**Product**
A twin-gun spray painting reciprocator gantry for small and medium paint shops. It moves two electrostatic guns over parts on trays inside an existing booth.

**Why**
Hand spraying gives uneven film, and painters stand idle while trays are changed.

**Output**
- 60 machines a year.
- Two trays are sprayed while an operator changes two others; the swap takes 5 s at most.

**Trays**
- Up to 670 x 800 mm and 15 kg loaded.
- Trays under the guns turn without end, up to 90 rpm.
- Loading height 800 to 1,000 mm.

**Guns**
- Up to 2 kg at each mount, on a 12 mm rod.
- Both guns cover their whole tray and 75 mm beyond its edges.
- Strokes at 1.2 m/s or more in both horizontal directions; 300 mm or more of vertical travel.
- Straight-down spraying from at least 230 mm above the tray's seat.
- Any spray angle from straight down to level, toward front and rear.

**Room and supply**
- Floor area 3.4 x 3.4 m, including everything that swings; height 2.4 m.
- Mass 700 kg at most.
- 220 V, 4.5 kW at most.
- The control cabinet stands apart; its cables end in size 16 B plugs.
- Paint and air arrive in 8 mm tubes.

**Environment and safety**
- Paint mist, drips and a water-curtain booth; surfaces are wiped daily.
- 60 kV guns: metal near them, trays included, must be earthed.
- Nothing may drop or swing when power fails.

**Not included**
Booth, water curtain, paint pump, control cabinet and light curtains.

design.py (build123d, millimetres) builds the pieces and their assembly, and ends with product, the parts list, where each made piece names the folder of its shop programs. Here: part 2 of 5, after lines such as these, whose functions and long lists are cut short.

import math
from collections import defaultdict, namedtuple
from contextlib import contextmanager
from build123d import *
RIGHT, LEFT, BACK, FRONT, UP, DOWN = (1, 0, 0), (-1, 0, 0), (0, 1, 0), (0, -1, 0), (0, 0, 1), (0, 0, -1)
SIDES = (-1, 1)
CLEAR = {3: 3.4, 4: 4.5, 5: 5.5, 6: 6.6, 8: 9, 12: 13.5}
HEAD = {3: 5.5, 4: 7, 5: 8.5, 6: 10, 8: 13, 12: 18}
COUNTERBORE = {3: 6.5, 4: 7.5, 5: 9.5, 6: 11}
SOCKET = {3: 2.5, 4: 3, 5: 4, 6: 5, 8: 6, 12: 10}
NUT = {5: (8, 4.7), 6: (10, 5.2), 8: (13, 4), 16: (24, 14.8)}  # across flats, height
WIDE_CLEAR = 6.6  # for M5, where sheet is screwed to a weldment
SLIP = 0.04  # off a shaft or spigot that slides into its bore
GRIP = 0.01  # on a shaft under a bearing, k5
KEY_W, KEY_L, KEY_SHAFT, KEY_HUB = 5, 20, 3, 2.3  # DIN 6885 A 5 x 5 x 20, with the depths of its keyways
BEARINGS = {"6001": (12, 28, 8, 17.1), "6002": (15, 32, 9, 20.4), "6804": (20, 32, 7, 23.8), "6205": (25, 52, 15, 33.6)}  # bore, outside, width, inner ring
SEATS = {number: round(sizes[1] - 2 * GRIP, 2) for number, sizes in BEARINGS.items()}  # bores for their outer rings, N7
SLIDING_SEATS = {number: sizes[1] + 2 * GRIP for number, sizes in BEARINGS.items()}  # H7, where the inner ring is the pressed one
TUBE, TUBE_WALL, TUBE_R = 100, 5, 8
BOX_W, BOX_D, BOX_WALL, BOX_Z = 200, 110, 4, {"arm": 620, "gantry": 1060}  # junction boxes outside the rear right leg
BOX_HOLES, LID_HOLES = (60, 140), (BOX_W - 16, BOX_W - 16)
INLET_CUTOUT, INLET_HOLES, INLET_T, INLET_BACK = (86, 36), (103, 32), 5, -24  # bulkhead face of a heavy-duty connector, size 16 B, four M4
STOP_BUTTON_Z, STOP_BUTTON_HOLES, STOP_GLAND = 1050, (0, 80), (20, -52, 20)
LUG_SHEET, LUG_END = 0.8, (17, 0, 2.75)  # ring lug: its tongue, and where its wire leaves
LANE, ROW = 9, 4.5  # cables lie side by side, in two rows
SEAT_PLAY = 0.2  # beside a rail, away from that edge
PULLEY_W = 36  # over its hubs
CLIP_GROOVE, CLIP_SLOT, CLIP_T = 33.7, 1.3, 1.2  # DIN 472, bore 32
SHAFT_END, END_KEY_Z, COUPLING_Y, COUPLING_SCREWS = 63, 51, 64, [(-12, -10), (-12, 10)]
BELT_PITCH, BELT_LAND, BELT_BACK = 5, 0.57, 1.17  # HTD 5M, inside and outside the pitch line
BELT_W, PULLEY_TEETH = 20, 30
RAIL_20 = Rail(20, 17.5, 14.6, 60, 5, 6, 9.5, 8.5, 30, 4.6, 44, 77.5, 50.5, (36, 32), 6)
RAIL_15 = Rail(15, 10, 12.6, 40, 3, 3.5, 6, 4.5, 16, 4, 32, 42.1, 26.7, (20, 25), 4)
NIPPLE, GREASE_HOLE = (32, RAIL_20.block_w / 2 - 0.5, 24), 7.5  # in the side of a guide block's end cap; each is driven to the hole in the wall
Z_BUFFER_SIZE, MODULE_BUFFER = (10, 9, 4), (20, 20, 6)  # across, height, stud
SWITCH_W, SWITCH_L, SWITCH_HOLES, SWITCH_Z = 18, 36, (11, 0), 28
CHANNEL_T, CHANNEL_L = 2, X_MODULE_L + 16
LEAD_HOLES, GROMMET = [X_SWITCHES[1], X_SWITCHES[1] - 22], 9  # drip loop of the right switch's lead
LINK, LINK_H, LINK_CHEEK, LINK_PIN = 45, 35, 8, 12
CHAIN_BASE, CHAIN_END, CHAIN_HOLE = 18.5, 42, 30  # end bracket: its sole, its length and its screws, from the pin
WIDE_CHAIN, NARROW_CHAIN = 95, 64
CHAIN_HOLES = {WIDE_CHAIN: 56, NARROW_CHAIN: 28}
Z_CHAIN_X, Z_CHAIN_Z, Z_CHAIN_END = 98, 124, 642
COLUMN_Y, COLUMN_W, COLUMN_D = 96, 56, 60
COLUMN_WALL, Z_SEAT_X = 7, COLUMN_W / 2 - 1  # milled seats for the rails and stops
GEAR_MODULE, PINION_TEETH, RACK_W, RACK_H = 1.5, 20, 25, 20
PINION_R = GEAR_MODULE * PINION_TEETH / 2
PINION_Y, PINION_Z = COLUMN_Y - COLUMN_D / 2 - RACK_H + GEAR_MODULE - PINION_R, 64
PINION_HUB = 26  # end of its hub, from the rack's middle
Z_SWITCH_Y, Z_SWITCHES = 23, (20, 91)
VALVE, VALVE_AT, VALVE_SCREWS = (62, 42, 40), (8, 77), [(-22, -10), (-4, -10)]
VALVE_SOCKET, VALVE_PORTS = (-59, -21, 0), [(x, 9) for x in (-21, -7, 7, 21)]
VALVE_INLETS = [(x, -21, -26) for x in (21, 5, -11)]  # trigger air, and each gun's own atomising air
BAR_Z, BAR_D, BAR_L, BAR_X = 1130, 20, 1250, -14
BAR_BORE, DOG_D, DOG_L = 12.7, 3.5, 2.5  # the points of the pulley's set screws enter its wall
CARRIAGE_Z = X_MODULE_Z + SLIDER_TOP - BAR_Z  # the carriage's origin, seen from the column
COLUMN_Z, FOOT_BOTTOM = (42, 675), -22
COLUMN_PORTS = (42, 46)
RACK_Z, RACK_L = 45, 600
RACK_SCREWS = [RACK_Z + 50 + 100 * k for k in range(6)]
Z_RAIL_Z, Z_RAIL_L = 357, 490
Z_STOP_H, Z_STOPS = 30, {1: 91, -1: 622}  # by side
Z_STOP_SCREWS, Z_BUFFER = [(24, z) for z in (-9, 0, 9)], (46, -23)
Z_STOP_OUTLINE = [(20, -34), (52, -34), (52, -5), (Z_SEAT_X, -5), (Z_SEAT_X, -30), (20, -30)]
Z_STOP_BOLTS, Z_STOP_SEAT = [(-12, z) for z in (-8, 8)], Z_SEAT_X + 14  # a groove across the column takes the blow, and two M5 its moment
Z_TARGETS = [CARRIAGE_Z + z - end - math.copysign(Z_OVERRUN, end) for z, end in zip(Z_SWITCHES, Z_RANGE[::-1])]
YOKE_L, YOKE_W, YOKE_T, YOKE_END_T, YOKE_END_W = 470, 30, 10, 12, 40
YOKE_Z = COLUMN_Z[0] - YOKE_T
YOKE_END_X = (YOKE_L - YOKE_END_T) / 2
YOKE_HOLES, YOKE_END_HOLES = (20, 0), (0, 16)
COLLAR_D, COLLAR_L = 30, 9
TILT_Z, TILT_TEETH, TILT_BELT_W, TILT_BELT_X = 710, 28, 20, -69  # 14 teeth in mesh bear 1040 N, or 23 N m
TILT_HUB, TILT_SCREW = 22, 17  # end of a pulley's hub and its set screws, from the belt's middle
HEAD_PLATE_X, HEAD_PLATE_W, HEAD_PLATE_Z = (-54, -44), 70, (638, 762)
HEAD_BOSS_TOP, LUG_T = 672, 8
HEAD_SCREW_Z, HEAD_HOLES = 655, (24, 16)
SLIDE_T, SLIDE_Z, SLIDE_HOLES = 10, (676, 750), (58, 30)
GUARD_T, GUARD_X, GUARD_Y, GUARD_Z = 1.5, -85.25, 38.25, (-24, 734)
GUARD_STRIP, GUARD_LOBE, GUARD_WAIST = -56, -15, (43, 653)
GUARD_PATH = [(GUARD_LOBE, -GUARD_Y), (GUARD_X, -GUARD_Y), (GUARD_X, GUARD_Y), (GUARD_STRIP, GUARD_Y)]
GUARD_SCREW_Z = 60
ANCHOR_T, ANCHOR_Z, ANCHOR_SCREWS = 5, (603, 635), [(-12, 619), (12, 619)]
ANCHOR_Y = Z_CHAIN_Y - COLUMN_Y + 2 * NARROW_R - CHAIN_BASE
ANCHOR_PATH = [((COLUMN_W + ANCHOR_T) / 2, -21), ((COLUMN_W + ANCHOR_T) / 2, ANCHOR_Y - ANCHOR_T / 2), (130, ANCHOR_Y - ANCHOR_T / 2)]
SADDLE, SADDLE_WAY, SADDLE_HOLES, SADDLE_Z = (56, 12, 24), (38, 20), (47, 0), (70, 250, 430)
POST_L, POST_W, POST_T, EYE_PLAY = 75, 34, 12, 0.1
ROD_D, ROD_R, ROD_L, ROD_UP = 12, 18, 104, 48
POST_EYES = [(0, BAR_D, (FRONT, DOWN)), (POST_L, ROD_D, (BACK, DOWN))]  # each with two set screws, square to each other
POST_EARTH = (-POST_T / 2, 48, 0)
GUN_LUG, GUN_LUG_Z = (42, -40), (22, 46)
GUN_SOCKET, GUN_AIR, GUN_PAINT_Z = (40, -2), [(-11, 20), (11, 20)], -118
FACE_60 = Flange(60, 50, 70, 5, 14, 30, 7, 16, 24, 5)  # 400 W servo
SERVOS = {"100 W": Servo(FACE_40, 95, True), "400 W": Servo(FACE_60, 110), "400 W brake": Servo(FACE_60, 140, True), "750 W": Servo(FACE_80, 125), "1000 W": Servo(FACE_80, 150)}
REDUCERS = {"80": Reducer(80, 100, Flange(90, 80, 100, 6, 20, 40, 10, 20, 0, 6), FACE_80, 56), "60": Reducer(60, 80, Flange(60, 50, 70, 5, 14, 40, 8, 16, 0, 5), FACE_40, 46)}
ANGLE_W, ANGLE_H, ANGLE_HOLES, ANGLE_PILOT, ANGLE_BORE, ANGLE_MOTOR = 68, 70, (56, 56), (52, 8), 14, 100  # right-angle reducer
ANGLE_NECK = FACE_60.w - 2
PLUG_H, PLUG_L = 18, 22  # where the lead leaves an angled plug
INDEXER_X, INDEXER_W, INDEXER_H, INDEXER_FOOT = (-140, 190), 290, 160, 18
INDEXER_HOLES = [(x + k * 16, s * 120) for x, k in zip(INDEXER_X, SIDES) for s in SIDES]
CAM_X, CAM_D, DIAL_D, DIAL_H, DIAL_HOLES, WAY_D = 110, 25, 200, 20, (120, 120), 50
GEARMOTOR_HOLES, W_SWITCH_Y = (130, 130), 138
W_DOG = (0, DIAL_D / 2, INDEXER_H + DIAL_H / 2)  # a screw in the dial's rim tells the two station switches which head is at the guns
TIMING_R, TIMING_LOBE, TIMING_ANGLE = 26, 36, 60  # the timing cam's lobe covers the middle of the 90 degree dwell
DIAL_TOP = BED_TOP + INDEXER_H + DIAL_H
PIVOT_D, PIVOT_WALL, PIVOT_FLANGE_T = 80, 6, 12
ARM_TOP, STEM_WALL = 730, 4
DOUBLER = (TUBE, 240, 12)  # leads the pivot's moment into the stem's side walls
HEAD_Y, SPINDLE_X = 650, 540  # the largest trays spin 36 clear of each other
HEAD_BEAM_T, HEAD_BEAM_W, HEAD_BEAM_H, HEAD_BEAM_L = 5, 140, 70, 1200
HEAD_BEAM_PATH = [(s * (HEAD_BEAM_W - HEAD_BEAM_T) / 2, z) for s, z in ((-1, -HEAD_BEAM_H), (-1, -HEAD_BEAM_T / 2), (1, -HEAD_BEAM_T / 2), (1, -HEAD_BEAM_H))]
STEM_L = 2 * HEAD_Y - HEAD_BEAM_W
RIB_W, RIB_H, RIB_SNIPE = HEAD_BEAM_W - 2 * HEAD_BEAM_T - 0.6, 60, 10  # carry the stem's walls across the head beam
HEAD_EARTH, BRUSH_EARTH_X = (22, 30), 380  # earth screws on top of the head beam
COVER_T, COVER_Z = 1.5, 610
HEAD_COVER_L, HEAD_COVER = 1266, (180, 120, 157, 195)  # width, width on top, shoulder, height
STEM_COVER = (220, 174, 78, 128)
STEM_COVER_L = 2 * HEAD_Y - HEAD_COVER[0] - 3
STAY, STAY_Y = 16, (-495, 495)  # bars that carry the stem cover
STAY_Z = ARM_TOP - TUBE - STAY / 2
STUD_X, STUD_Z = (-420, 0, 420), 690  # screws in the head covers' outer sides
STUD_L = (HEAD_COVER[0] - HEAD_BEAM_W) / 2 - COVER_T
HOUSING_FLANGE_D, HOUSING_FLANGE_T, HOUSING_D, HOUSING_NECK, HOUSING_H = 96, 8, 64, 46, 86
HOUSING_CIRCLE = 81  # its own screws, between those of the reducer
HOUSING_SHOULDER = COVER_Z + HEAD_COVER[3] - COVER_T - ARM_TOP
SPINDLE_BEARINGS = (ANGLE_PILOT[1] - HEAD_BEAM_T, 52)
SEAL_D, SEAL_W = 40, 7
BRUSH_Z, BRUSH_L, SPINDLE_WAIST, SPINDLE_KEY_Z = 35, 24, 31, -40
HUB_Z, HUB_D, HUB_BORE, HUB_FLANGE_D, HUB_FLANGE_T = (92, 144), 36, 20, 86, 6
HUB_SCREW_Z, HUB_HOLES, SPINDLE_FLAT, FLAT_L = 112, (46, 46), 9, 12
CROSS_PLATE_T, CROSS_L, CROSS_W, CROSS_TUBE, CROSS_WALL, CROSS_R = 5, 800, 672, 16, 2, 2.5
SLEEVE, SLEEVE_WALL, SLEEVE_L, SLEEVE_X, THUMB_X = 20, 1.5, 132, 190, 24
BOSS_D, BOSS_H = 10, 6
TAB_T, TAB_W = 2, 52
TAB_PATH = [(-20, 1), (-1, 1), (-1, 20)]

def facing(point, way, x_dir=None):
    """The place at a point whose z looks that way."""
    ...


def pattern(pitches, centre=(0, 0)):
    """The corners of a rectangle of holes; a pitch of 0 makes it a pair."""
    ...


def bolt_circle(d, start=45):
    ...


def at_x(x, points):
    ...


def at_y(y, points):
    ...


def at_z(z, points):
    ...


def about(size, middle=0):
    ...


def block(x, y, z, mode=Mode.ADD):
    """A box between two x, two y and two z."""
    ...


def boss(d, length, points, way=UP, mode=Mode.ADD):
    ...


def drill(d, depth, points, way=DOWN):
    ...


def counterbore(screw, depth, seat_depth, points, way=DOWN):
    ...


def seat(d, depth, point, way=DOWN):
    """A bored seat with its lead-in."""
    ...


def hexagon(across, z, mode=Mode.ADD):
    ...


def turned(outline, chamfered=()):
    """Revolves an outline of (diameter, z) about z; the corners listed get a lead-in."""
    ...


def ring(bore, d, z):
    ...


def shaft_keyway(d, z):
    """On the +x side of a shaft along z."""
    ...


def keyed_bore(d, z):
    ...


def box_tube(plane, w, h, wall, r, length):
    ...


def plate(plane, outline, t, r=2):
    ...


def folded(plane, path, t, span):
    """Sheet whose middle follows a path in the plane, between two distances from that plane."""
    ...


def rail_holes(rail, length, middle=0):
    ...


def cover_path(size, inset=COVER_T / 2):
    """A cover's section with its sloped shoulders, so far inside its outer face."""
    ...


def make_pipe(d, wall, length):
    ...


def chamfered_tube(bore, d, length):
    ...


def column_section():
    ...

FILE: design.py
def make_column():
    side, back = COLUMN_W / 2, COLUMN_D / 2
    with BuildPart() as column:
        extrude(Plane.XY.offset(COLUMN_Z[0]) * column_section(), COLUMN_Z[1] - COLUMN_Z[0], dir=UP)
        drill(5, 17, at_z(COLUMN_Z[0], pattern(COLUMN_PORTS)), UP)
        drill(4, 8, [(0, -back, z) for z in RACK_SCREWS], BACK)
        for s in SIDES:
            block((s * Z_SEAT_X, s * side), about(RAIL_15.w + SEAT_PLAY, SEAT_PLAY / 2), COLUMN_Z, Mode.SUBTRACT)
            block((s * Z_SEAT_X, s * side), about(COLUMN_D), about(Z_STOP_H + SLIP, Z_STOPS[s]), Mode.SUBTRACT)
            drill(5, COLUMN_WALL, [(s * side, y, Z_STOPS[s] + z) for y, z in Z_STOP_BOLTS], (-s, 0, 0))
            drill(3, COLUMN_WALL, [(s * side, 0, z) for z in rail_holes(RAIL_15, Z_RAIL_L, Z_RAIL_Z)], (-s, 0, 0))
            drill(3, 9, [(s * x, -back, Z_STOPS[s] + z) for x, z in Z_STOP_SCREWS], BACK)
        drill(6, COLUMN_WALL, at_x(-side, pattern(HEAD_HOLES, (0, HEAD_SCREW_Z))), RIGHT)
        drill(5, COLUMN_WALL, [(-side, 0, GUARD_SCREW_Z)], RIGHT)
        drill(5, COLUMN_WALL, at_x(side, ANCHOR_SCREWS), LEFT)
        drill(4, 11, [(side, Z_SWITCH_Y, z) for z in Z_TARGETS], LEFT)
        drill(4, 10, [p for z in SADDLE_Z for p in at_y(back, pattern(SADDLE_HOLES, (0, z)))], FRONT)
    return column.part


def make_z_stop():
    outer, front = Z_STOP_OUTLINE[1]
    with BuildPart() as stop:
        with BuildSketch(Plane.XY.offset(-Z_STOP_H / 2)):
            Polygon(*Z_STOP_OUTLINE, align=None)
        extrude(amount=Z_STOP_H)
        drill(CLEAR[3], 4, at_y(front, Z_STOP_SCREWS), BACK)
        counterbore(5, outer - Z_SEAT_X, outer - Z_STOP_SEAT, at_x(outer, Z_STOP_BOLTS), LEFT)
        drill(Z_BUFFER_SIZE[2], 12, [(*Z_BUFFER, Z_STOP_H / 2)])
    return stop.part


def make_foot_block():
    outside, width = SEATS["6804"], BEARINGS["6804"][2]
    with BuildPart() as foot:
        block(about(COLUMN_W), about(COLUMN_D), (FOOT_BOTTOM, COLUMN_Z[0]))
        block(about(COLUMN_W), about(YOKE_W + 0.2), (YOKE_Z, COLUMN_Z[0]), Mode.SUBTRACT)
        for s in SIDES:
            seat(outside, COLUMN_W / 2, (s * COLUMN_W / 2, 0, 0), (-s, 0, 0))
            drill(CLIP_GROOVE, CLIP_SLOT, [(s * (COLUMN_W / 2 - width), 0, 0)], (-s, 0, 0))
        counterbore(5, COLUMN_Z[0] - FOOT_BOTTOM, COLUMN_Z[0] - FOOT_BOTTOM - 28, at_z(FOOT_BOTTOM, pattern(COLUMN_PORTS)), UP)
        drill(5, 14, at_z(YOKE_Z, pattern(YOKE_HOLES)))
    return foot.part


def make_yoke_bar():
    with BuildPart() as bar:
        block(about(YOKE_L), about(YOKE_W), (0, YOKE_T))
        drill(CLEAR[5], YOKE_T, at_z(YOKE_T, pattern(YOKE_HOLES)))
        counterbore(5, YOKE_T, 5, [p for s in SIDES for p in at_z(YOKE_T, pattern(YOKE_END_HOLES, (s * YOKE_END_X, 0)))])
    return bar.part


def make_yoke_end():
    outside, width = SEATS["6804"], BEARINGS["6804"][2]
    with BuildPart() as end:
        with BuildSketch(Plane.YZ):
            Circle(YOKE_END_W / 2)
            Rectangle(YOKE_END_W, YOKE_Z, align=(Align.CENTER, Align.MIN))
        extrude(amount=YOKE_END_T / 2, both=True)
        seat(outside, width, (YOKE_END_T / 2, 0, 0), LEFT)
        drill(round(outside) - 4, YOKE_END_T, [(YOKE_END_T / 2, 0, 0)], LEFT)
        drill(5, 11, at_z(YOKE_Z, pattern(YOKE_END_HOLES)))
    return end.part


def make_crossbar():
    with BuildPart() as bar:
        chamfered_tube(BAR_BORE, BAR_D - SLIP / 2, BAR_L)  # f6
        for way in (RIGHT, BACK):
            drill(DOG_D + 0.1, BAR_D, [(0, 0, TILT_BELT_X + TILT_SCREW - BAR_X)], way)
    return bar.part


def make_collar():
    """Its nose bears on a bearing's inner ring only."""
    bore = BAR_D + SLIP
    with BuildPart() as collar:
        turned([(bore, 0), (23.5, 0), (23.5, 1), (COLLAR_D, 1), (COLLAR_D, COLLAR_L), (bore, COLLAR_L)], (0, 4))
        drill(4, COLLAR_D / 2, [(COLLAR_D / 2, 0, (COLLAR_L + 1) / 2)], LEFT)
    return collar.part


def make_head_plate():
    left, right = HEAD_PLATE_X
    width = about(HEAD_PLATE_W)
    with BuildPart() as head:
        block(HEAD_PLATE_X, width, HEAD_PLATE_Z)
        block((right, -COLUMN_W / 2), width, (HEAD_PLATE_Z[0], HEAD_BOSS_TOP))
        block((right, -COLUMN_W / 2), width, (HEAD_PLATE_Z[1] - LUG_T, HEAD_PLATE_Z[1]))
        with BuildSketch(Plane.YZ.offset(left)):  # the drive slides up to tighten the belt
            with Locations((0, TILT_Z)):
                SlotCenterToCenter(6, 49, rotation=90)  # passes over the pulley's flanges
                with GridLocations(*SLIDE_HOLES, 2, 2):
                    SlotCenterToCenter(6, CLEAR[5], rotation=90)
        extrude(amount=right - left, mode=Mode.SUBTRACT)
        counterbore(6, -COLUMN_W / 2 - left, 13, at_x(left, pattern(HEAD_HOLES, (0, HEAD_SCREW_Z))), RIGHT)
        drill(5, 13, [(left, 0, HEAD_SCREW_Z)], RIGHT)
        drill(CLEAR[5], LUG_T, [(right + SLIDE_T / 2, 0, HEAD_PLATE_Z[1])])
    return head.part


def make_motor_slide():
    out = REDUCERS["60"].out
    face = HEAD_PLATE_X[1] + SLIDE_T
    with BuildPart() as slide:
        block((HEAD_PLATE_X[1], face), about(HEAD_PLATE_W), SLIDE_Z)
        fillet(slide.edges().filter_by(Axis.X), 3)
        seat(out.pilot, SLIDE_T, (face, 0, TILT_Z), LEFT)  # pilot of a 60 frame reducer
        drill(5, SLIDE_T, [(face, y, TILT_Z + z) for y, z in bolt_circle(out.circle) + pattern(SLIDE_HOLES)], LEFT)
        drill(5, 12, [(face - SLIDE_T / 2, 0, SLIDE_Z[1])])
    return slide.part


def make_belt_guard():
    low, high = GUARD_WAIST
    with BuildPart() as guard:
        folded(Plane.XY, GUARD_PATH, GUARD_T, GUARD_Z)
        with BuildSketch(Plane.XZ) as front:  # a strip with a round lobe at each end
            Polygon((2 * GUARD_X, GUARD_Z[0]), (GUARD_LOBE, GUARD_Z[0]), (GUARD_LOBE, low), (GUARD_STRIP, low),
                    (GUARD_STRIP, high), (GUARD_LOBE, high), (GUARD_LOBE, GUARD_Z[1]), (2 * GUARD_X, GUARD_Z[1]), align=None)
            fillet(front.vertices().group_by(Axis.X)[-1], 26)
        extrude(amount=2 * GUARD_Y, both=True, mode=Mode.INTERSECT)
        block(about(2 * GUARD_T, GUARD_X), about(YOKE_W + 4), (GUARD_Z[0], COLUMN_Z[0] + 2), Mode.SUBTRACT)
        drill(CLEAR[5], GUARD_T, [(GUARD_X - GUARD_T / 2, 0, z) for z in (GUARD_SCREW_Z, HEAD_SCREW_Z)], RIGHT)
    return guard.part


def make_short_guard_post(base=HEAD_PLATE_X[0]):
    with BuildPart() as post:
        length = base - GUARD_X - GUARD_T / 2
        turned([(CLEAR[5], 0), (11, 0), (11, length), (CLEAR[5], length)], (2,))
    return post.part


def make_long_guard_post():
    return make_short_guard_post(-Z_SEAT_X)


def make_chain_anchor():
    with BuildPart() as anchor:
        folded(Plane.XY, ANCHOR_PATH, ANCHOR_T, ANCHOR_Z)
        drill(CLEAR[5], ANCHOR_T, at_x(COLUMN_W / 2, ANCHOR_SCREWS), RIGHT)
        drill(5, ANCHOR_T, at_y(ANCHOR_Y, pattern((CHAIN_HOLES[NARROW_CHAIN], 0), (Z_CHAIN_X, Z_CHAIN_END - CHAIN_HOLE))), FRONT)
    return anchor.part


def make_saddle():
    with BuildPart() as saddle:
        block(about(SADDLE[0]), about(SADDLE[1]), (0, SADDLE[2]))
        with BuildSketch(Plane.XZ):
            RectangleRounded(SADDLE_WAY[0], 2 * SADDLE_WAY[1], 3.5)
        extrude(amount=SADDLE[1], both=True, mode=Mode.SUBTRACT)
        drill(CLEAR[4], SADDLE[2], at_z(SADDLE[2], pattern(SADDLE_HOLES)))
    return saddle.part


def make_gun_post():
    small = POST_W - BAR_D + ROD_D
    lean = math.asin((POST_W - small) / 2 / POST_L)
    flank = [(y + d / 2 * math.sin(lean), d / 2 * math.cos(lean)) for y, d in ((POST_L, small), (0, POST_W))]
    with BuildPart() as post:
        with BuildSketch(Plane.YZ):
            with BuildLine():
                Line(*flank)
                ThreePointArc(flank[1], (-POST_W / 2, 0), (flank[1][0], -flank[1][1]))
                Line(*[(y, -z) for y, z in flank])
                ThreePointArc((flank[0][0], -flank[0][1]), (POST_L + small / 2, 0), flank[0])
            make_face()
        extrude(amount=POST_T / 2, both=True)
        for y, d, ways in POST_EYES:
            seat(d + EYE_PLAY, POST_T, (POST_T / 2, y, 0), LEFT)
            for way in ways:
                drill(6, POST_W, [(0, y, 0)], way)
        drill(5, 9, [POST_EARTH], RIGHT)
    return post.part


def make_gun_rod():
    with BuildPart() as rod:
        with BuildLine():
            FilletPolyline((-ROD_L, 0, 0), (0, 0, 0), (0, 0, ROD_UP), radius=ROD_R)
        with BuildSketch(Plane.YZ.offset(-ROD_L)):
            Circle(ROD_D / 2)
        sweep()
    return rod.part


# ---------------------------------------------------------------- index arm and holders

def make_pivot_flange():
    with BuildPart() as flange:
        with BuildSketch():
            Circle(DIAL_D / 2)
            Circle(WAY_D / 2 + 5, mode=Mode.SUBTRACT)
        extrude(amount=PIVOT_FLANGE_T)
        drill(CLEAR[12], PIVOT_FLANGE_T, at_z(PIVOT_FLANGE_T, pattern(DIAL_HOLES)))
    return flange.part


def make_pivot_column():
    return make_pipe(PIVOT_D, PIVOT_WALL, ARM_TOP - TUBE - DOUBLER[2] - DIAL_TOP - PIVOT_FLANGE_T)


def make_pivot_doubler():
    with BuildPart() as doubler:
        with BuildSketch():
            RectangleRounded(DOUBLER[0], DOUBLER[1], 20)
            Circle(WAY_D / 2 + 5, mode=Mode.SUBTRACT)
        extrude(amount=-DOUBLER[2])
    return doubler.part


def make_stem():
    with BuildPart() as stem:
        box_tube(Plane.XZ.offset(-STEM_L / 2), TUBE, TUBE, STEM_WALL, TUBE_R, STEM_L)
        drill(WAY_D, STEM_WALL, [(0, 0, -TUBE / 2)], UP)
    return stem.part


def make_head_beam():
    with BuildPart() as beam:
        folded(Plane.YZ, HEAD_BEAM_PATH, HEAD_BEAM_T, about(HEAD_BEAM_L))
        for s in SIDES:
            drill(ANGLE_PILOT[0] + 1, HEAD_BEAM_T, [(s * SPINDLE_X, 0, 0)])
            drill(CLEAR[6], HEAD_BEAM_T, at_z(0, pattern(ANGLE_HOLES, (s * SPINDLE_X, 0))))
            drill(5, HEAD_BEAM_T, [(s * SPINDLE_X + x, y, 0) for x, y in bolt_circle(HOUSING_CIRCLE, 0)])
        drill(5, HEAD_BEAM_T, at_z(0, [HEAD_EARTH, *pattern((2 * BRUSH_EARTH_X, 0))]))
    return beam.part


def make_head_rib():
    half = [(RIB_W / 2, -RIB_H), (RIB_W / 2, -RIB_SNIPE), (RIB_W / 2 - RIB_SNIPE, 0)]
    with BuildPart() as rib:
        plate(Plane.YZ.offset(-HEAD_BEAM_T / 2), half + [(-y, z) for y, z in half[::-1]], HEAD_BEAM_T)
    return rib.part


def make_cover_stay():
    end = STEM_COVER[0] / 2 - COVER_T
    with BuildPart() as stay:
        Box(2 * end, STAY, STAY)
        for s in SIDES:
            drill(5, 13, [(s * end, 0, 0)], (-s, 0, 0))
    return stay.part


def make_cover_stud():
    with BuildPart() as stud:
        block(about(STAY), about(STAY), (0, STUD_L))
        drill(5, STUD_L, [(0, 0, STUD_L)])
    return stud.part


def make_head_cover():
    with BuildPart() as cover:
        folded(Plane.YZ, cover_path(HEAD_COVER), COVER_T, about(HEAD_COVER_L))
        block(about(TUBE + 16), (-HEAD_COVER[0], 0), (0, ARM_TOP - COVER_Z + 4), Mode.SUBTRACT)
        drill(HOUSING_NECK + 1, COVER_T, [(s * SPINDLE_X, 0, HEAD_COVER[3]) for s in SIDES])
        drill(WIDE_CLEAR, COVER_T, [(x, HEAD_COVER[0] / 2, STUD_Z - COVER_Z) for x in STUD_X], FRONT)
    return cover.part


def make_cover_end():
    with BuildPart() as end:
        plate(Plane.YZ, cover_path(HEAD_COVER, 0), COVER_T, 2 * COVER_T)
    return end.part


def make_stem_cover():
    with BuildPart() as cover:
        folded(Plane.XZ, cover_path(STEM_COVER), COVER_T, about(STEM_COVER_L))
        drill(WIDE_CLEAR, STEM_COVER[0], [(STEM_COVER[0] / 2, y, STAY_Z - COVER_Z) for y in STAY_Y], LEFT)
    return cover.part


def make_spindle_housing():
    bore, width = SLIDING_SEATS["6205"], BEARINGS["6205"][2]
    roof, gland = SPINDLE_BEARINGS[1] + width + 0.2, HOUSING_H - SEAL_W - 0.5
    with BuildPart() as housing:
        turned([(bore, 0), (HOUSING_FLANGE_D, 0), (HOUSING_FLANGE_D, HOUSING_FLANGE_T), (HOUSING_D, HOUSING_FLANGE_T), (HOUSING_D, HOUSING_SHOULDER),
                (HOUSING_NECK, HOUSING_SHOULDER), (HOUSING_NECK, HOUSING_H), (SEAL_D, HOUSING_H), (SEAL_D, gland), (36, gland), (36, roof), (bore, roof)], (0, 1, 2, 4, 6, 7))
        drill(COUNTERBORE[6], HOUSING_FLANGE_T, at_z(HOUSING_FLANGE_T, pattern(ANGLE_HOLES)))  # over the heads of the reducer's screws
        drill(CLEAR[5], HOUSING_FLANGE_T, at_z(HOUSING_FLANGE_T, bolt_circle(HOUSING_CIRCLE, 0)))
        drill(10, HOUSING_D / 2, [(HOUSING_D / 2, 0, BRUSH_Z)], LEFT)  # M10 x 1, for the earthing brush
    return housing.part


def make_spindle():
    bore, _, width, _ = BEARINGS["6205"]
    tail, journal, nose = ANGLE_BORE - SLIP / 2, bore + GRIP, HUB_BORE - SLIP
    low, high = SPINDLE_BEARINGS
    bottom, top = SPINDLE_KEY_Z - KEY_L, HUB_Z[1] - 12
    with BuildPart() as spindle:
        turned([(0, bottom), (tail, bottom), (tail, low), (journal, low), (journal, low + width), (SPINDLE_WAIST, low + width), (SPINDLE_WAIST, high),
                (journal, high), (journal, HUB_Z[0]), (nose, HUB_Z[0]), (nose, top), (0, top)], (1, 3, 8, 10))
        shaft_keyway(ANGLE_BORE, SPINDLE_KEY_Z)
        block((SPINDLE_FLAT, nose), about(nose), about(FLAT_L, HUB_SCREW_Z), Mode.SUBTRACT)  # flat for the hub's screw
    return spindle.part


def make_hub():
    low, top = HUB_Z
    with BuildPart() as hub:
        turned([(HUB_BORE, low), (HUB_D, low), (HUB_D, top - HUB_FLANGE_T), (HUB_FLANGE_D, top - HUB_FLANGE_T), (HUB_FLANGE_D, top), (HUB_BORE, top)], (0, 1, 3, 4))
        drill(6, HUB_FLANGE_T, at_z(top, pattern(HUB_HOLES)))
        drill(8, HUB_D / 2, [(HUB_D / 2, 0, HUB_SCREW_Z)], LEFT)
    return hub.part


def make_cross_plate():
    with BuildPart() as disc:
        boss(HUB_FLANGE_D, CROSS_PLATE_T, [(0, 0, 0)])
        drill(CLEAR[6], CROSS_PLATE_T, at_z(CROSS_PLATE_T, pattern(HUB_HOLES)))
    return disc.part


def make_cross_bar(start=-CROSS_L / 2, end=CROSS_L / 2):
    with BuildPart() as bar:
        box_tube(Plane.YZ.offset(start), CROSS_TUBE, CROSS_TUBE, CROSS_WALL, CROSS_R, end - start)
    return bar.part


def make_cross_arm():
    return make_cross_bar(CROSS_TUBE / 2, CROSS_W / 2)


def make_sleeve():
    with BuildPart() as sleeve:
        box_tube(Plane.YZ, SLEEVE, SLEEVE, SLEEVE_WALL, CROSS_R, SLEEVE_L)
        drill(CLEAR[5], SLEEVE_WALL, [(THUMB_X, 0, -SLEEVE / 2)], UP)
    return sleeve.part


def make_tray_tab():
    with BuildPart() as tab:
        folded(Plane.XZ, TAB_PATH, TAB_T, about(TAB_W))
    return tab.part


# ---------------------------------------------------------------- standard parts

def make_cap_screw(d, length):
    with BuildPart() as screw:
        turned([(0, -length), (d, -length), (d, 0), (HEAD[d], 0), (HEAD[d], d), (0, d)], (1, 4))
        hexagon(SOCKET[d], (0.45 * d, d), Mode.SUBTRACT)
    return screw.part

def make_button_screw(d, length):
    with BuildPart() as screw:
        turned([(0, -length), (d, -length), (d, 0), (1.9 * d, 0), (1.9 * d, 0.08 * d), (1.7 * d, 0.23 * d), (0.8 * d, 0.55 * d), (0, 0.55 * d)], (1,))
        hexagon(0.6 * d, (0.2 * d, d), Mode.SUBTRACT)
    return screw.part


def make_hex_bolt(d, length):
    with BuildPart() as bolt:
        turned([(0, -length), (d, -length), (d, 0), (0, 0)], (1,))
        hexagon(NUT[d][0], (0, d / 2 + 1))
    return bolt.part


def make_set_screw(d, length):
    with BuildPart() as screw:
        turned([(0, -length), (d, -length), (d, 0), (0, 0)], (1,))
        hexagon(d / 2, (-0.4 * d, 0), Mode.SUBTRACT)
    return screw.part


def make_dog_screw():
    with BuildPart() as screw:
        turned([(0, -8), (DOG_D, -8), (DOG_D, DOG_L - 8), (5, DOG_L - 8), (5, 0), (0, 0)])
        hexagon(2.5, (-2, 0), Mode.SUBTRACT)
    return screw.part


def make_nut(d, size=None):
    across, height = size or NUT[d]
    with BuildPart() as nut:
        hexagon(across, (0, height))
        drill(d, height, [(0, 0, height)])
    return nut.part


def make_lock_nut():
    across, height = NUT[5]
    with BuildPart() as nut:
        hexagon(across, (0, height))
        turned([(0, height), (7.5, height), (6.4, 6.2), (0, 6.2)])
        drill(5, 6.2, [(0, 0, 0)], UP)
    return nut.part


def make_weld_nut():
    with BuildPart() as nut:
        ring(5, BOSS_D, (0, BOSS_H))
    return nut.part


def make_thumb_screw():
    with BuildPart() as screw:
        turned([(0, -10), (5, -10), (5, 0), (7, 0), (7, 2), (0, 2)], (1,))
        boss(13, 2.5, [(0, -1.25, 7.5)], BACK)
    return screw.part


def make_key():
    with BuildPart() as key:
        with BuildSketch():
            SlotOverall(KEY_L, KEY_W)
        extrude(amount=KEY_W)
        chamfer(key.edges().filter_by(Plane.XY), 0.3)
    return key.part


def ball_row(number, play=0):
    """Between a bearing's rings: its balls as one ridge, which runs in the inner ring's groove."""
    _, _, width, land = BEARINGS[number]
    d, (low, high) = land + 6 * play, about(width / 3 + play, width / 2)
    return [(d, 0), (d, low), (d - 2, low), (d - 2, high), (d, high), (d, width)]


def make_inner_ring(number):
    bore, _, width, _ = BEARINGS[number]
    return make_turned([(bore, width), (bore, 0), *ball_row(number)])


def make_outer_ring(number):
    _, outside, width, _ = BEARINGS[number]
    return make_turned([(outside, 0), (outside, width), *ball_row(number, 0.1)[::-1]])


def make_circlip():
    with BuildPart() as clip:
        ring(27, CLIP_GROOVE, (0, CLIP_T))
        block(about(6.6), (-CLIP_GROOVE, 0), (0, CLIP_T), Mode.SUBTRACT)
    return clip.part


def make_shaft_seal():
    bore = BEARINGS["6205"][0]
    with BuildPart() as seal:
        turned([(bore + 2, 0), (SEAL_D, 0), (SEAL_D, SEAL_W), (SEAL_D - 4, SEAL_W), (SEAL_D - 4, 2), (bore + 5, 2), (bore + 5, 6), (bore, 6), (bore, 4.5)])
    return seal.part


def make_levelling_foot():
    with BuildPart() as foot:
        turned([(0, 0), (80, 0), (80, 5), (32, 22), (16, 22), (16, 115), (0, 115)], (5,))
        hexagon(24, (26, 35))
    return foot.part


def make_bar_plug():
    """Its three barbs as the bore squeezes them."""
    core = BAR_BORE - 1.5
    barbs = [corner for z in (-11, -8, -5) for corner in ((core, z), (BAR_BORE + 2 * SLIP, z + 1.5), (BAR_BORE + 2 * SLIP, z + 2.5), (core, z + 2.5))]
    with BuildPart() as plug:
        turned([(BAR_D, 2), (0, 2), (0, 0), (8, 0), (8, -11), *barbs, (core, 0), (BAR_D, 0)], (0,))
    return plug.part


def make_grommet():
    lip = GROMMET + 3
    return make_turned([(5, 1.5), (lip, 1.5), (lip, 0), (GROMMET, 0), (GROMMET, -CHANNEL_T), (lip, -CHANNEL_T), (lip, -CHANNEL_T - 1.5), (5, -CHANNEL_T - 1.5)])


def make_stem_grommet():
    """It grips the tray motors' eight leads and the two earth wires."""
    with BuildPart() as grommet:
        turned([(0, -3), (WAY_D + 6, -3), (WAY_D + 6, 0), (WAY_D, 0), (WAY_D, STEM_WALL), (WAY_D + 3, STEM_WALL), (WAY_D - 2, STEM_WALL + 4), (0, STEM_WALL + 4)])
        for d, pitches in ((7, (LANE, 2 * ROW)), (6, (3 * LANE, 2 * ROW)), (3.5, (2 * LANE, 0))):
            drill(d, STEM_WALL + 7, at_z(-3, pattern(pitches)), UP)
    return grommet.part


def make_earth_lug():
    with BuildPart() as lug:
        boss(10, LUG_SHEET, [(0, 0, 0)])
        block((0, 10), about(4), (0, LUG_SHEET))
        boss(5.3, 8, [LUG_END], LEFT)
        drill(3.5, 6, [LUG_END], LEFT)
        drill(5.3, LUG_SHEET, [(0, 0, LUG_SHEET)])
    return lug.part


def make_buffer(d, height, stud):
    with BuildPart() as buffer:
        turned([(0, -8), (stud, -8), (stud, 0), (d, 0), (d, height), (0, height)])
        fillet(buffer.edges().sort_by(Axis.Z)[-1], 3)
    return buffer.part


def make_grease_nipple():
    with BuildPart() as nipple:
        boss(4, 4, [(0, 0, 0)], DOWN)
        hexagon(6, (0, 4))
        drill(3.5, 1.5, [(0, 0, 4)])
    return nipple.part


def rail_bar(rail, length, play=0, mode=Mode.ADD):
    w, n, h = rail.w / 2 + play, rail.waist / 2 + play, rail.h
    half = [(w, -play), (w, 0.45 * h), (n, 0.58 * h), (n, 0.68 * h), (w, 0.8 * h), (w, 0.95 * h + play), (w - 0.05 * h, h + play)]
    with BuildSketch(Plane.YZ) as section:
        Polygon(*half, *[(-y, z) for y, z in half[::-1]], align=None)
    extrude(section.sketch, length / 2, both=True, mode=mode)


def make_rail(rail, length):
    with BuildPart() as bar:
        rail_bar(rail, length)
        holes = [(x, 0, rail.h) for x in rail_holes(rail, length)]
        drill(rail.hole, rail.h, holes)
        drill(rail.head, rail.sink, holes)
    return bar.part


def make_guide_block(rail):
    with BuildPart() as guide:
        block(about(rail.steel_l), about(rail.block_w), (rail.gap, rail.top))
        block(about(rail.block_l), about(rail.block_w - 1), (rail.gap, rail.top - 1))  # end caps with wipers
        rail_bar(rail, rail.block_l, 0.15, Mode.SUBTRACT)
        drill(rail.screw, rail.deep, at_z(rail.top, pattern(rail.holes)))
        if rail is RAIL_20:
            drill(4, 6, [NIPPLE], FRONT)
    return guide.part


def toothed_wheel(teeth, belt_w, flanges=SIDES):
    """An HTD 5M pulley's teeth and flanges, centred on z = 0."""
    r, face = teeth * BELT_PITCH / (2 * math.pi) - BELT_LAND, belt_w / 2 + 1
    with BuildSketch() as wheel:
        Circle(r)
        with PolarLocations(r - 0.55, teeth):
            Circle(1.6, mode=Mode.SUBTRACT)
    extrude(wheel.sketch, face, both=True)
    for s in flanges:
        boss(round(2 * r + 4.5), 1.5, [(0, 0, s * face)], (0, 0, s))


def make_drive_pulley():
    with BuildPart() as pulley:
        toothed_wheel(PULLEY_TEETH, BELT_W)
        boss(20.4, PULLEY_W, [(0, 0, -PULLEY_W / 2)])
        keyed_bore(BEARINGS["6002"][0], about(PULLEY_W))
    return pulley.part


def make_idler_pulley():
    outside, width = SEATS["6001"], BEARINGS["6001"][2]
    with BuildPart() as pulley:
        toothed_wheel(PULLEY_TEETH, BELT_W)
        for s in SIDES:
            drill(outside, width, [(0, 0, s * (BELT_W + 5) / 2)], (0, 0, -s))
            drill(round(outside) - 4, BELT_W, [(0, 0, 0)], (0, 0, s))
    return pulley.part


def make_tilt_pulley(bore, keyed=False, flanges=SIDES):
    with BuildPart() as pulley:
        toothed_wheel(TILT_TEETH, TILT_BELT_W, flanges)
        boss(31, TILT_HUB, [(0, 0, 0)])
        if keyed:
            keyed_bore(bore, about(2 * TILT_HUB))
        else:
            seat(bore, 2 * TILT_HUB, (0, 0, TILT_HUB))
        for way in (RIGHT, BACK):
            drill(5, 16, [(0, 0, TILT_SCREW)], way)
    return pulley.part


def make_belt(teeth, centres, width):
    # Round two equal pulleys; its teeth are left off
    r = teeth * BELT_PITCH / (2 * math.pi)
    with BuildPart() as belt:
        with BuildSketch():
            SlotCenterToCenter(centres, 2 * (r + BELT_BACK))
            SlotCenterToCenter(centres, 2 * (r - BELT_LAND), mode=Mode.SUBTRACT)
        extrude(amount=width / 2, both=True)
    return belt.part


def make_coupling():
    with BuildPart() as coupling:
        turned([(15, -20), (35, -20), (35, 20), (20, 20), (20, 0), (15, 0)], (1, 2))
        block((-18, 0), about(1.5), about(40), Mode.SUBTRACT)
        block((0, 7.5 + KEY_HUB), about(KEY_W), (-20, 0), Mode.SUBTRACT)
        block((0, 12.8), about(6), (0, 20), Mode.SUBTRACT)
        drill(7.5, 12, at_y(7, COUPLING_SCREWS), BACK)  # its two clamp screws
        boss(6.8, 4, at_y(7, COUPLING_SCREWS), BACK)
    return coupling.part


def make_rack():
    """Along z from its lower end, the teeth toward -y."""
    step, lean = math.pi * GEAR_MODULE, math.tan(math.radians(20))
    line, depth = GEAR_MODULE - RACK_H, 1.25 * GEAR_MODULE
    first = (CARRIAGE_Z + PINION_Z - RACK_Z) % step
    gaps = [first + k * step for k in range(1, int(RACK_L / step))]
    gap = [(y, s * (step / 4 + 0.03 - y * lean)) for y, s in ((-GEAR_MODULE, 1), (depth, 1), (depth, -1), (-GEAR_MODULE, -1))]
    with BuildPart() as rack:
        with BuildSketch(Plane.YZ):
            Polygon((0, 0), (0, RACK_L), (-RACK_H, RACK_L), *[(line + y, z + dz) for z in gaps[::-1] for y, dz in gap], (-RACK_H, 0), align=None)
        extrude(amount=RACK_W / 2, both=True)
        counterbore(4, RACK_H, RACK_H - 9, [(0, -RACK_H, z - RACK_Z) for z in RACK_SCREWS], BACK)
    return rack.part


def make_pinion():
    angle = math.radians(20)
    base, root, tip = PINION_R * math.cos(angle), PINION_R - 1.25 * GEAR_MODULE, PINION_R + GEAR_MODULE

    def flank(r, s):
        roll = math.acos(min(base / r, 1))
        half = math.pi / (2 * PINION_TEETH) - 0.03 / PINION_R + math.tan(angle) - angle - math.tan(roll) + roll
        return r * math.cos(half), s * r * math.sin(half)

    with BuildSketch() as tooth:
        with BuildLine():
            for s in SIDES:
                ThreePointArc(flank(base, s), flank(PINION_R, s), flank(tip, s))
            Line(flank(tip, -1), flank(tip, 1))
            Polyline(flank(base, 1), flank(root - 1, 1), flank(root - 1, -1), flank(base, -1))
        make_face()
    with BuildPart() as pinion:
        with BuildSketch():
            Circle(root)
            with PolarLocations(0, PINION_TEETH):
                add(tooth.sketch)
        extrude(amount=RACK_W / 2, both=True)
        boss(25, PINION_HUB, [(0, 0, 0)])
        keyed_bore(ANGLE_BORE, about(2 * PINION_HUB))
        drill(5, 13, [(0, 0, PINION_HUB - 6)], BACK)
    return pinion.part


# ---------------------------------------------------------------- bought units

def servo_sockets(servo):
    """Power and encoder sockets, M12, on the motor's +x side."""
    return [(servo.face.w / 2, 0, z) for z in (-26, 22 - servo.length)]


def rotor_outline(servo, play=0):
    face = servo.face
    shaft, drum, end = face.shaft + 2 * play, face.w / 2 + 2 * play, 34 - servo.length - play
    return [(0, end), (drum, end), (drum, play - 14), (shaft, play - 14), (shaft, face.shaft_l), (0, face.shaft_l)]


def make_servo(power):
    """Its flange on z = 0, the shaft along +z."""
    servo = SERVOS[power]
    face, length, _ = servo
    with BuildPart() as motor:
        with BuildSketch():
            RectangleRounded(face.w, face.w, face.w / 12)
        extrude(amount=-face.flange)
        with BuildSketch(Plane.XY.offset(-face.flange)):
            Rectangle(face.w, face.w)
            with Locations(*pattern((face.w, face.w))):  # room for the screws and their driver
                notch = face.w - face.circle * math.sqrt(0.5) + HEAD[face.screw] + 1
                RectangleRounded(notch, notch, HEAD[face.screw] / 2, mode=Mode.SUBTRACT)
        extrude(amount=face.flange + 8 - length)
        boss(face.w - 8, 8, [(0, 0, -length)])  # encoder cap
        boss(face.pilot - SLIP, 3, [(0, 0, 0)])
        boss(12, 8, servo_sockets(servo), RIGHT)
        drill(CLEAR[face.screw], face.flange, at_z(0, bolt_circle(face.circle)))
        add(make_turned(rotor_outline(servo, 0.3)), mode=Mode.SUBTRACT)
    return motor.part


def make_turned(outline):
    with BuildPart() as part:
        turned(outline)
    return part.part


def fitted_key(face):
    block((0, face.shaft / 2 + 0.4 * face.key), about(face.key), (face.shaft_l / 3, face.shaft_l - 2))


def make_servo_rotor(power):
    with BuildPart() as rotor:
        turned(rotor_outline(SERVOS[power]), (4,))
        fitted_key(SERVOS[power].face)
    return rotor.part


def motor_seat(face, place):
    """Pilot and tapped holes for a servo whose shaft enters along the place's z."""
    with Locations(place):
        drill(face.pilot, 3.5, [(0, 0, 0)], UP)
        drill(face.shaft + 8, 5, [(0, 0, 0)], UP)
        drill(face.shaft + 12.6, face.shaft_l - 0.6, [(0, 0, 4.9)], UP)
        drill(face.screw, face.screw_l - face.flange + 2, at_z(0, bolt_circle(face.circle)), UP)


def make_reducer_input(face):
    """The sun gear's keyed hub, from the motor's flange."""
    with BuildPart() as hub:
        turned([(face.shaft, 5), (face.shaft + 12, 5), (face.shaft + 12, face.shaft_l + 4), (0, face.shaft_l + 4), (0, face.shaft_l + 1), (face.shaft, face.shaft_l + 1)], (0,))
        block((0, face.shaft / 2 + 0.46 * face.key), about(face.key), (5, face.shaft_l), Mode.SUBTRACT)
    return hub.part


def carrier_outline(reducer, play=0):
    shaft, carrier, start = reducer.out.shaft + 2 * play, reducer.d - 30 + 2 * play, reducer.motor.shaft_l + 4.6 - reducer.length - play
    return [(0, start), (carrier, start), (carrier, play - 20), (shaft, play - 20), (shaft, reducer.out.shaft_l), (0, reducer.out.shaft_l)]


def make_reducer(size):
    """In-line planetary reducer: its flange on z = 0, the output along +z."""
    reducer = REDUCERS[size]
    out, back = reducer.out, reducer.motor.adapter - reducer.length
    with BuildPart() as case:
        with BuildSketch():
            RectangleRounded(out.w, out.w, 5)
        extrude(amount=-out.flange)
        boss(reducer.d, -back, [(0, 0, back)])
        boss(out.pilot - SLIP, 3, [(0, 0, 0)])
        drill(CLEAR[out.screw], out.flange, at_z(0, bolt_circle(out.circle)))
        drill(4, 10, at_z(back, bolt_circle(reducer.adapter_circle, 0)), UP)
        drill(reducer.motor.shaft + 12.6, reducer.motor.shaft_l + 5, [(0, 0, -reducer.length)], UP)
        add(make_turned(carrier_outline(reducer, 0.3)), mode=Mode.SUBTRACT)
    return case.part


def make_reducer_output(size):
    out = REDUCERS[size].out
    with BuildPart() as output:
        turned(carrier_outline(REDUCERS[size]), (4,))
        if out.key:
            fitted_key(out)
    return output.part


def make_motor_adapter(size):
    reducer = REDUCERS[size]
    with BuildPart() as adapter:
        with BuildSketch():
            RectangleRounded(reducer.d, reducer.d, 6)
        extrude(amount=reducer.motor.adapter)
        motor_seat(reducer.motor, Location())
        counterbore(4, reducer.motor.adapter, reducer.motor.adapter - 8, at_z(0, bolt_circle(reducer.adapter_circle, 0)), UP)
    return adapter.part


ANGLE_INPUT = facing((ANGLE_MOTOR, 0, -ANGLE_H / 2), LEFT, UP)  # the motor's flange


def bevel_outline(play=0):
    top, wheel = ANGLE_PILOT[1] - 0.5 + 2 * play, about(10 + 2 * play, 12 - ANGLE_H / 2)
    return [(0, -ANGLE_H), (25 + 2 * play, -ANGLE_H), (25 + 2 * play, wheel[0]), (50 + 2 * play, wheel[0]), (50 + 2 * play, wheel[1]), (25 + 2 * play, wheel[1]), (25 + 2 * play, top), (0, top)]


def make_angle_reducer():
    """Planetary and bevel stage: its face on z = 0, the hollow output along z, the motor toward +x."""
    with BuildPart() as case:
        with BuildSketch():
            RectangleRounded(ANGLE_W, ANGLE_W, 3)
        extrude(amount=-ANGLE_H)
        boss(ANGLE_PILOT[0] - SLIP, ANGLE_PILOT[1], [(0, 0, 0)])
        drill(44, 1, [(0, 0, ANGLE_PILOT[1])])
        boss(ANGLE_NECK, ANGLE_MOTOR, [(0, 0, -ANGLE_H / 2)], RIGHT)
        with BuildSketch(Plane(ANGLE_INPUT)):
            RectangleRounded(FACE_60.w, FACE_60.w, 5)
        extrude(amount=FACE_60.adapter)
        motor_seat(FACE_60, ANGLE_INPUT)
        drill(14, ANGLE_MOTOR, [(0, 0, -ANGLE_H / 2)], RIGHT)
        drill(6, 14, at_z(0, pattern(ANGLE_HOLES)))
        add(make_turned(bevel_outline(0.3)), mode=Mode.SUBTRACT)
    return case.part


def make_angle_input():
    with BuildPart() as shaft:
        add(make_reducer_input(FACE_60))
        boss(13.4, ANGLE_MOTOR - FACE_60.shaft_l - 17, [(0, 0, FACE_60.shaft_l + 4)])
    return shaft.part


def make_angle_output():
    with BuildPart() as output:
        turned(bevel_outline())
        keyed_bore(ANGLE_BORE, (-ANGLE_H, ANGLE_PILOT[1]))
        seat(ANGLE_BORE, 1, (0, 0, bevel_outline()[-1][1]))
    return output.part


def make_motor_plug():
    with BuildPart() as plug:
        turned([(12, 0), (17, 0), (17, 10), (15, 10), (15, PLUG_H + 7), (0, PLUG_H + 7), (0, 9), (12, 9)], (4,))
        boss(12, PLUG_L, [(0, 0, PLUG_H)], RIGHT)
    return plug.part


def turret_outline(play=0):
    top, bore = INDEXER_H + DIAL_H, 0 if play else WAY_D
    neck, turret = 80 + 2 * play, 130 + 2 * play
    return [(bore, 2 - 4 * play), (neck, 2 - 4 * play), (neck, 55 - play), (turret, 55 - play), (turret, 105 + play), (neck, 105 + play), (neck, INDEXER_H + 1),
            (DIAL_D, INDEXER_H + 1), (DIAL_D, top), (WAY_D + 9.6, top), (WAY_D + 9.6, top + 6), (bore, top + 6)]


def cam_outline(play=0):
    shaft, cam = CAM_D + 2 * play, 88 + 2 * play
    return [(0, -INDEXER_W / 2 - 18), (shaft, -INDEXER_W / 2 - 18), (shaft, -45 - play), (cam, -45 - play), (cam, 45 + play), (shaft, 45 + play), (shaft, INDEXER_W / 2 + 90), (0, INDEXER_W / 2 + 90)]


CAM_PLACE = facing((CAM_X, 0, INDEXER_H / 2), FRONT, RIGHT)
W_SWITCH_HOLES = [p for s in SIDES for p in pattern(SWITCH_HOLES, (0, s * W_SWITCH_Y))]
DWELL_SWITCH = facing((CAM_X - TIMING_LOBE - SWITCH_L + 6, INDEXER_W / 2, INDEXER_H / 2), BACK, UP)  # 2 off the lobe
DWELL_HOLES = [(DWELL_SWITCH * Pos(*p)).position for p in pattern(SWITCH_HOLES)]


def make_indexer():
    with BuildPart() as case:
        block(INDEXER_X, about(INDEXER_W), (0, INDEXER_H))
        block((INDEXER_X[0] - 30, INDEXER_X[1] + 30), about(INDEXER_W), (0, INDEXER_FOOT))
        fillet(case.edges().filter_by(Axis.Y).group_by(Axis.Z)[-1], 6)
        drill(CLEAR[12], INDEXER_FOOT, at_z(INDEXER_FOOT, INDEXER_HOLES))
        drill(8, 16, at_y(-INDEXER_W / 2, pattern(GEARMOTOR_HOLES, (CAM_X, INDEXER_H / 2))), BACK)
        drill(3, 9, at_z(INDEXER_H, W_SWITCH_HOLES))
        drill(3, 9, DWELL_HOLES, FRONT)
        add(make_turned(turret_outline(0.5)), mode=Mode.SUBTRACT)
        add(CAM_PLACE * make_turned(cam_outline(0.7)), mode=Mode.SUBTRACT)
    return case.part


def make_indexer_dial():
    with BuildPart() as dial:
        turned(turret_outline())
        drill(12, DIAL_H - 2, at_z(INDEXER_H + DIAL_H, pattern(DIAL_HOLES)))
        drill(8, 16, [W_DOG], FRONT)
    return dial.part


def make_indexer_cam():
    with BuildPart() as cam:
        turned(cam_outline(), (6,))
        block((0, CAM_D / 2 + 3), about(8), (INDEXER_W / 2 + 35, INDEXER_W / 2 + 85))  # key, 8 x 7
        with BuildSketch(Plane.XY.offset(-INDEXER_W / 2 - 4)):  # timing cam
            spread = TIMING_LOBE * math.tan(math.radians(TIMING_ANGLE / 2))
            Polygon((0, 0), (-TIMING_LOBE, spread), (-TIMING_LOBE, -spread), align=None)
            Circle(TIMING_LOBE - 0.1, mode=Mode.INTERSECT)
            Circle(TIMING_R)
        extrude(amount=-10)
    return cam.part


def worm_wheel_outline(play=0):
    hub, wheel = 40 + 2 * play, 80 + 2 * play
    return [(0, 14 - 28 * play), (hub, 14 - 28 * play), (hub, 48 - play), (wheel, 48 - play), (wheel, 72 + play), (hub, 72 + play), (hub, 106), (0, 106)]


def make_gearmotor():
    """Worm gearmotor: its output flange on z = 0, the motor toward -x."""
    with BuildPart() as case:
        with BuildSketch():
            RectangleRounded(150, 150, 10)
        extrude(amount=10)
        with BuildSketch(Plane.XY.offset(10)):
            RectangleRounded(112, 140, 14)
        extrude(amount=126)
        with BuildSketch(Plane.YZ.offset(-56)):
            with Locations((0, 76)):
                Circle(50)
        extrude(amount=-30)
        with BuildSketch(Plane.YZ.offset(-86)):  # finned stator
            with Locations((0, 76)):
                Circle(58)
                with PolarLocations(60, 24):
                    Rectangle(12, 4)
        extrude(amount=-140)
        boss(134, 95, [(-226, 0, 76)], LEFT)  # cowl over brake and fan
        block((-190, -110), about(76), (130, 175))  # terminal box
        drill(CLEAR[8], 10, at_z(10, pattern(GEARMOTOR_HOLES)))
        add(make_turned(worm_wheel_outline(0.5)), mode=Mode.SUBTRACT)
        drill(41, 32, [(0, 0, 136)])
    return case.part


def make_gearmotor_output():
    with BuildPart() as output:
        turned(worm_wheel_outline())
        drill(CAM_D, 106, [(0, 0, 106)])
        block((0, CAM_D / 2 + 3.3), about(8), (0, 106), Mode.SUBTRACT)
    return output.part


def make_limit_switch():
    """Its screws at the origin, its back on z = 0, the sensing end toward +y."""
    with BuildPart() as switch:
        block(about(SWITCH_W), (-8, SWITCH_L - 8), (0, SWITCH_W))
        fillet(switch.edges().filter_by(Axis.Z), 1)
        counterbore(3, SWITCH_W, 3, at_z(SWITCH_W, pattern(SWITCH_HOLES)))
    return switch.part


def make_barrel_switch():
    return make_turned([(0, 0), (8, 0), (8, 36), (6.5, 36), (6.5, 42), (0, 42)])


def make_earthing_brush():
    return make_turned([(0, 0), (5, 0), (5, 6.5), (10, 6.5), (10, 16.5), (13, 16.5), (13, BRUSH_L), (0, BRUSH_L)])


def make_stop_station():
    with BuildPart() as box:
        with BuildSketch():
            RectangleRounded(68, 68, 6)
        extrude(amount=52)
        block(about(20), about(92), (0, 4))
        drill(CLEAR[4], 4, at_z(4, pattern(STOP_BUTTON_HOLES)))
        drill(22, 20, [(0, 0, 52)])
        boss(15, 18, [STOP_GLAND], BACK)
    return box.part


def make_stop_button():
    with BuildPart() as button:
        turned([(0, 32), (22, 32), (22, 52), (29, 52), (29, 70), (40, 70), (40, 84), (0, 84)])
        fillet(button.edges().sort_by(Axis.Z)[-1], 6)
    return button.part


def make_inlet_connector():
    with BuildPart() as inlet:
        block(about(120), about(44), (0, INLET_T))
        block(about(84), about(34), (INLET_BACK, 28))
        fillet(inlet.edges().filter_by(Axis.Z), 3)
        block(about(78), about(28), (10, 28), Mode.SUBTRACT)  # takes the cabinet's plug
        drill(CLEAR[4], INLET_T, at_z(INLET_T, pattern(INLET_HOLES)))
    return inlet.part


def make_cable_entry(box):
    """Its membranes seal and grip each lead; the spare ones stay shut."""
    with BuildPart() as entry:
        with BuildSketch():
            RectangleRounded(120, 48, 3)
        extrude(amount=INLET_T)
        block(about(90), about(42), (INLET_T, 14))
        drill(CLEAR[4], INLET_T, at_z(INLET_T, pattern(INLET_HOLES)))
        for d, x, y in ENTRY_WAYS[box]:
            drill(d, 14, [(x, y, 0)], UP)
    return entry.part


BOX_PORTS = {port: facing((s * BOX_W / 2, 0, z), (s, 0, 0), BACK) for port, s, z in (("mains", 1, 30), ("signal", 1, 80), ("entry", -1, BOX_D / 2))}


def make_junction_box():
    """Its back on z = 0; the cabinet's two plugs come from +x, and the machine's leads leave toward -x."""
    with BuildPart() as box:
        with BuildSketch():
            RectangleRounded(BOX_W, BOX_W, 6)
        extrude(amount=BOX_D)
        with BuildSketch(Plane.XY.offset(BOX_WALL)):
            Rectangle(BOX_W - 2 * BOX_WALL, BOX_W - 2 * BOX_WALL)
            with Locations(*pattern(LID_HOLES)):
                RectangleRounded(14, 14, 2, mode=Mode.SUBTRACT)
        extrude(amount=BOX_D, mode=Mode.SUBTRACT)
        for port in BOX_PORTS.values():
            with Locations(port):
                boss(10, 9, at_z(0, pattern(INLET_HOLES)), DOWN)
                drill(4, 9, at_z(0, pattern(INLET_HOLES)))
                block(about(INLET_CUTOUT[0]), about(INLET_CUTOUT[1]), (-BOX_WALL, 0), Mode.SUBTRACT)
        drill(4, 12, at_z(BOX_D, pattern(LID_HOLES)))
        drill(CLEAR[5], BOX_WALL, at_z(BOX_WALL, pattern(BOX_HOLES)))
    return box.part


def make_box_lid():
    with BuildPart() as lid:
        with BuildSketch():
            RectangleRounded(BOX_W, BOX_W, 6)
        extrude(amount=BOX_WALL)
        drill(CLEAR[4], BOX_WALL, at_z(BOX_WALL, pattern(LID_HOLES)))
    return lid.part


def make_bulkhead_union():
    with BuildPart() as union:
        boss(14, 34, [(0, 0, -20)])
        hexagon(17, (0, 6))
        drill(8, 34, [(0, 0, 14)])
    return union.part


def make_valve_block():
    """Its back on y = 0; the coils and their socket stand out to the left."""
    w, d, h = VALVE
    with BuildPart() as valve:
        block(about(w), (-d, 0), about(h))
        block((VALVE_SOCKET[0], -w / 2), (4 - d, -4), about(h - 10))
        fillet(valve.edges().filter_by(Axis.X), 3)
        boss(12, 8, [VALVE_SOCKET], LEFT)
        boss(12, 6, at_y(-d, VALVE_PORTS), FRONT)
        drill(8, 12, at_y(-d - 6, VALVE_PORTS), BACK)
        boss(13, 6, VALVE_INLETS)
        drill(8, 12, VALVE_INLETS, UP)
        counterbore(4, d, 2, at_y(-d, VALVE_SCREWS), BACK)
    return valve.part


def make_valve_plug():
    return make_turned([(12, 0), (26, 0), (26, 22), (15, 22), (15, 36), (0, 36), (0, 9), (12, 9)])


def chain_cheeks(width, x, pins):
    """The round ends of a link about x: the inner pair with pins, or the outer pair with eyes."""
    half = LINK_CHEEK / 2
    for s in SIDES:
        start, thick = (width / 2 - LINK_CHEEK, half) if pins else (width / 2 - half + 0.2, half - 0.2)
        boss(LINK_H, thick, [(x, s * start, 0)], (0, s, 0))
        block((x, x + (-19 if pins else 19)), (s * start, s * (start + thick)), about(LINK_H))
        if pins:
            boss(LINK_PIN, LINK_CHEEK, [(x, s * start, 0)], (0, s, 0))
        else:
            drill(LINK_PIN + 0.2, thick, [(x, s * start, 0)], (0, s, 0))
        block((x - 27, x - 18) if pins else (x + 18, x + 27), (s * (width / 2 - LINK_CHEEK), s * width / 2), about(LINK_H))


def make_chain_link(width, closed=False):
    """From its eye at the origin to its pin along x; it bends toward +z."""
    inside = about(width - 2 * LINK_CHEEK - 0.4)
    with BuildPart() as link:
        chain_cheeks(width, 0, False)
        chain_cheeks(width, LINK, True)
        for s, length in ((-1, LINK - 2), (1, LINK - 10)):
            rung = (s * (LINK_H / 2 - 3), s * LINK_H / 2)
            block(about(length if closed else 17, LINK / 2), inside, rung)
            block(about(8, LINK / 2), about(width), rung)
            if closed:
                block(about(1.5, LINK / 2), about(width), (s * (LINK_H / 2 - 1), s * LINK_H), Mode.SUBTRACT)
    return link.part


def make_chain_end(width, pins, sole):
    """End bracket about its pin; sole is the side, in z, that is screwed down."""
    way = -1 if pins else 1
    with BuildPart() as end:
        chain_cheeks(width, 0, pins)
        for s in SIDES:
            block((way * 19, way * CHAIN_END), (s * (width / 2 - LINK_CHEEK), s * width / 2), about(LINK_H))
        block((way * 19, way * CHAIN_END), about(width), (sole * (CHAIN_BASE - 4), sole * CHAIN_BASE))
        drill(CLEAR[5], 2 * CHAIN_BASE, at_z(CHAIN_BASE, pattern((0, CHAIN_HOLES[width]), (way * CHAIN_HOLE, 0))))
    return end.part


def gun_ports(s):
    """Paint, atomising air and trigger air, on the side toward the column."""
    return [(-s * 23, 0, GUN_PAINT_Z), *at_x(-s * 25, GUN_AIR)]


def make_gun_barrel(s):
    """The nozzle points along -z."""
    with BuildPart() as barrel:
        with BuildSketch(Plane.XY.offset(-40)):
            RectangleRounded(50, 50, 8)
        with BuildSketch(Plane.XY.offset(-135)):
            RectangleRounded(40, 40, 18)
        loft()
        with BuildSketch(Plane.XY.offset(-40)):
            RectangleRounded(50, 50, 8)
        extrude(amount=72)
        turned([(0, -160), (1.4, -160), (1.4, -152), (8, -150), (28, -149), (33, -146), (33, -135), (0, -135)])  # air cap and electrode
        boss(7, 8, [(0, k * 10, -149) for k in SIDES], DOWN)  # fan horns
        boss(12, 9, [(0, 25, 0)], BACK)  # needle valve that shares the atomising air out to the horns
        boss(15, 10, gun_ports(s)[:1], (s, 0, 0))
        drill(10, 9, gun_ports(s), (s, 0, 0))
    return barrel.part


def make_gun_back(s):
    """Piston housing with the needle knob, the mounting lug and the cable socket."""
    x, y = s * GUN_LUG[0], GUN_LUG[1]
    with BuildPart() as back:
        with BuildSketch(Plane.XY.offset(32)):
            RectangleRounded(50, 50, 8)
        extrude(amount=16)
        with BuildSketch(Plane.XY.offset(GUN_LUG_Z[0])):
            with Locations((s * 40.5, -20)):
                RectangleRounded(31, 70, 8)
        extrude(amount=GUN_LUG_Z[1] - GUN_LUG_Z[0])
        turned([(0, 48), (40, 48), (36, 58), (16, 58), (16, 62), (28, 62), (28, 76), (0, 76)], (5, 6))
        boss(12, 8, [(s * GUN_SOCKET[0], GUN_SOCKET[1], GUN_LUG_Z[1])])
        drill(ROD_D + EYE_PLAY, 24, [(x, y, GUN_LUG_Z[1])])
        drill(6, 14, [(x, y, sum(GUN_LUG_Z) / 2)], (s, 0, 0))
    return back.part


def make_gun_plug():
    ribs = [(d, 36 + 6 * k + z) for k in range(7) for d, z in ((10, 0), (10, 2), (15 - k / 2, 2), (15 - k / 2, 6))]
    return make_turned([(12, 0), (21, 0), (21, 20), (17, 36), *ribs, (0, 78), (0, 9), (12, 9)])
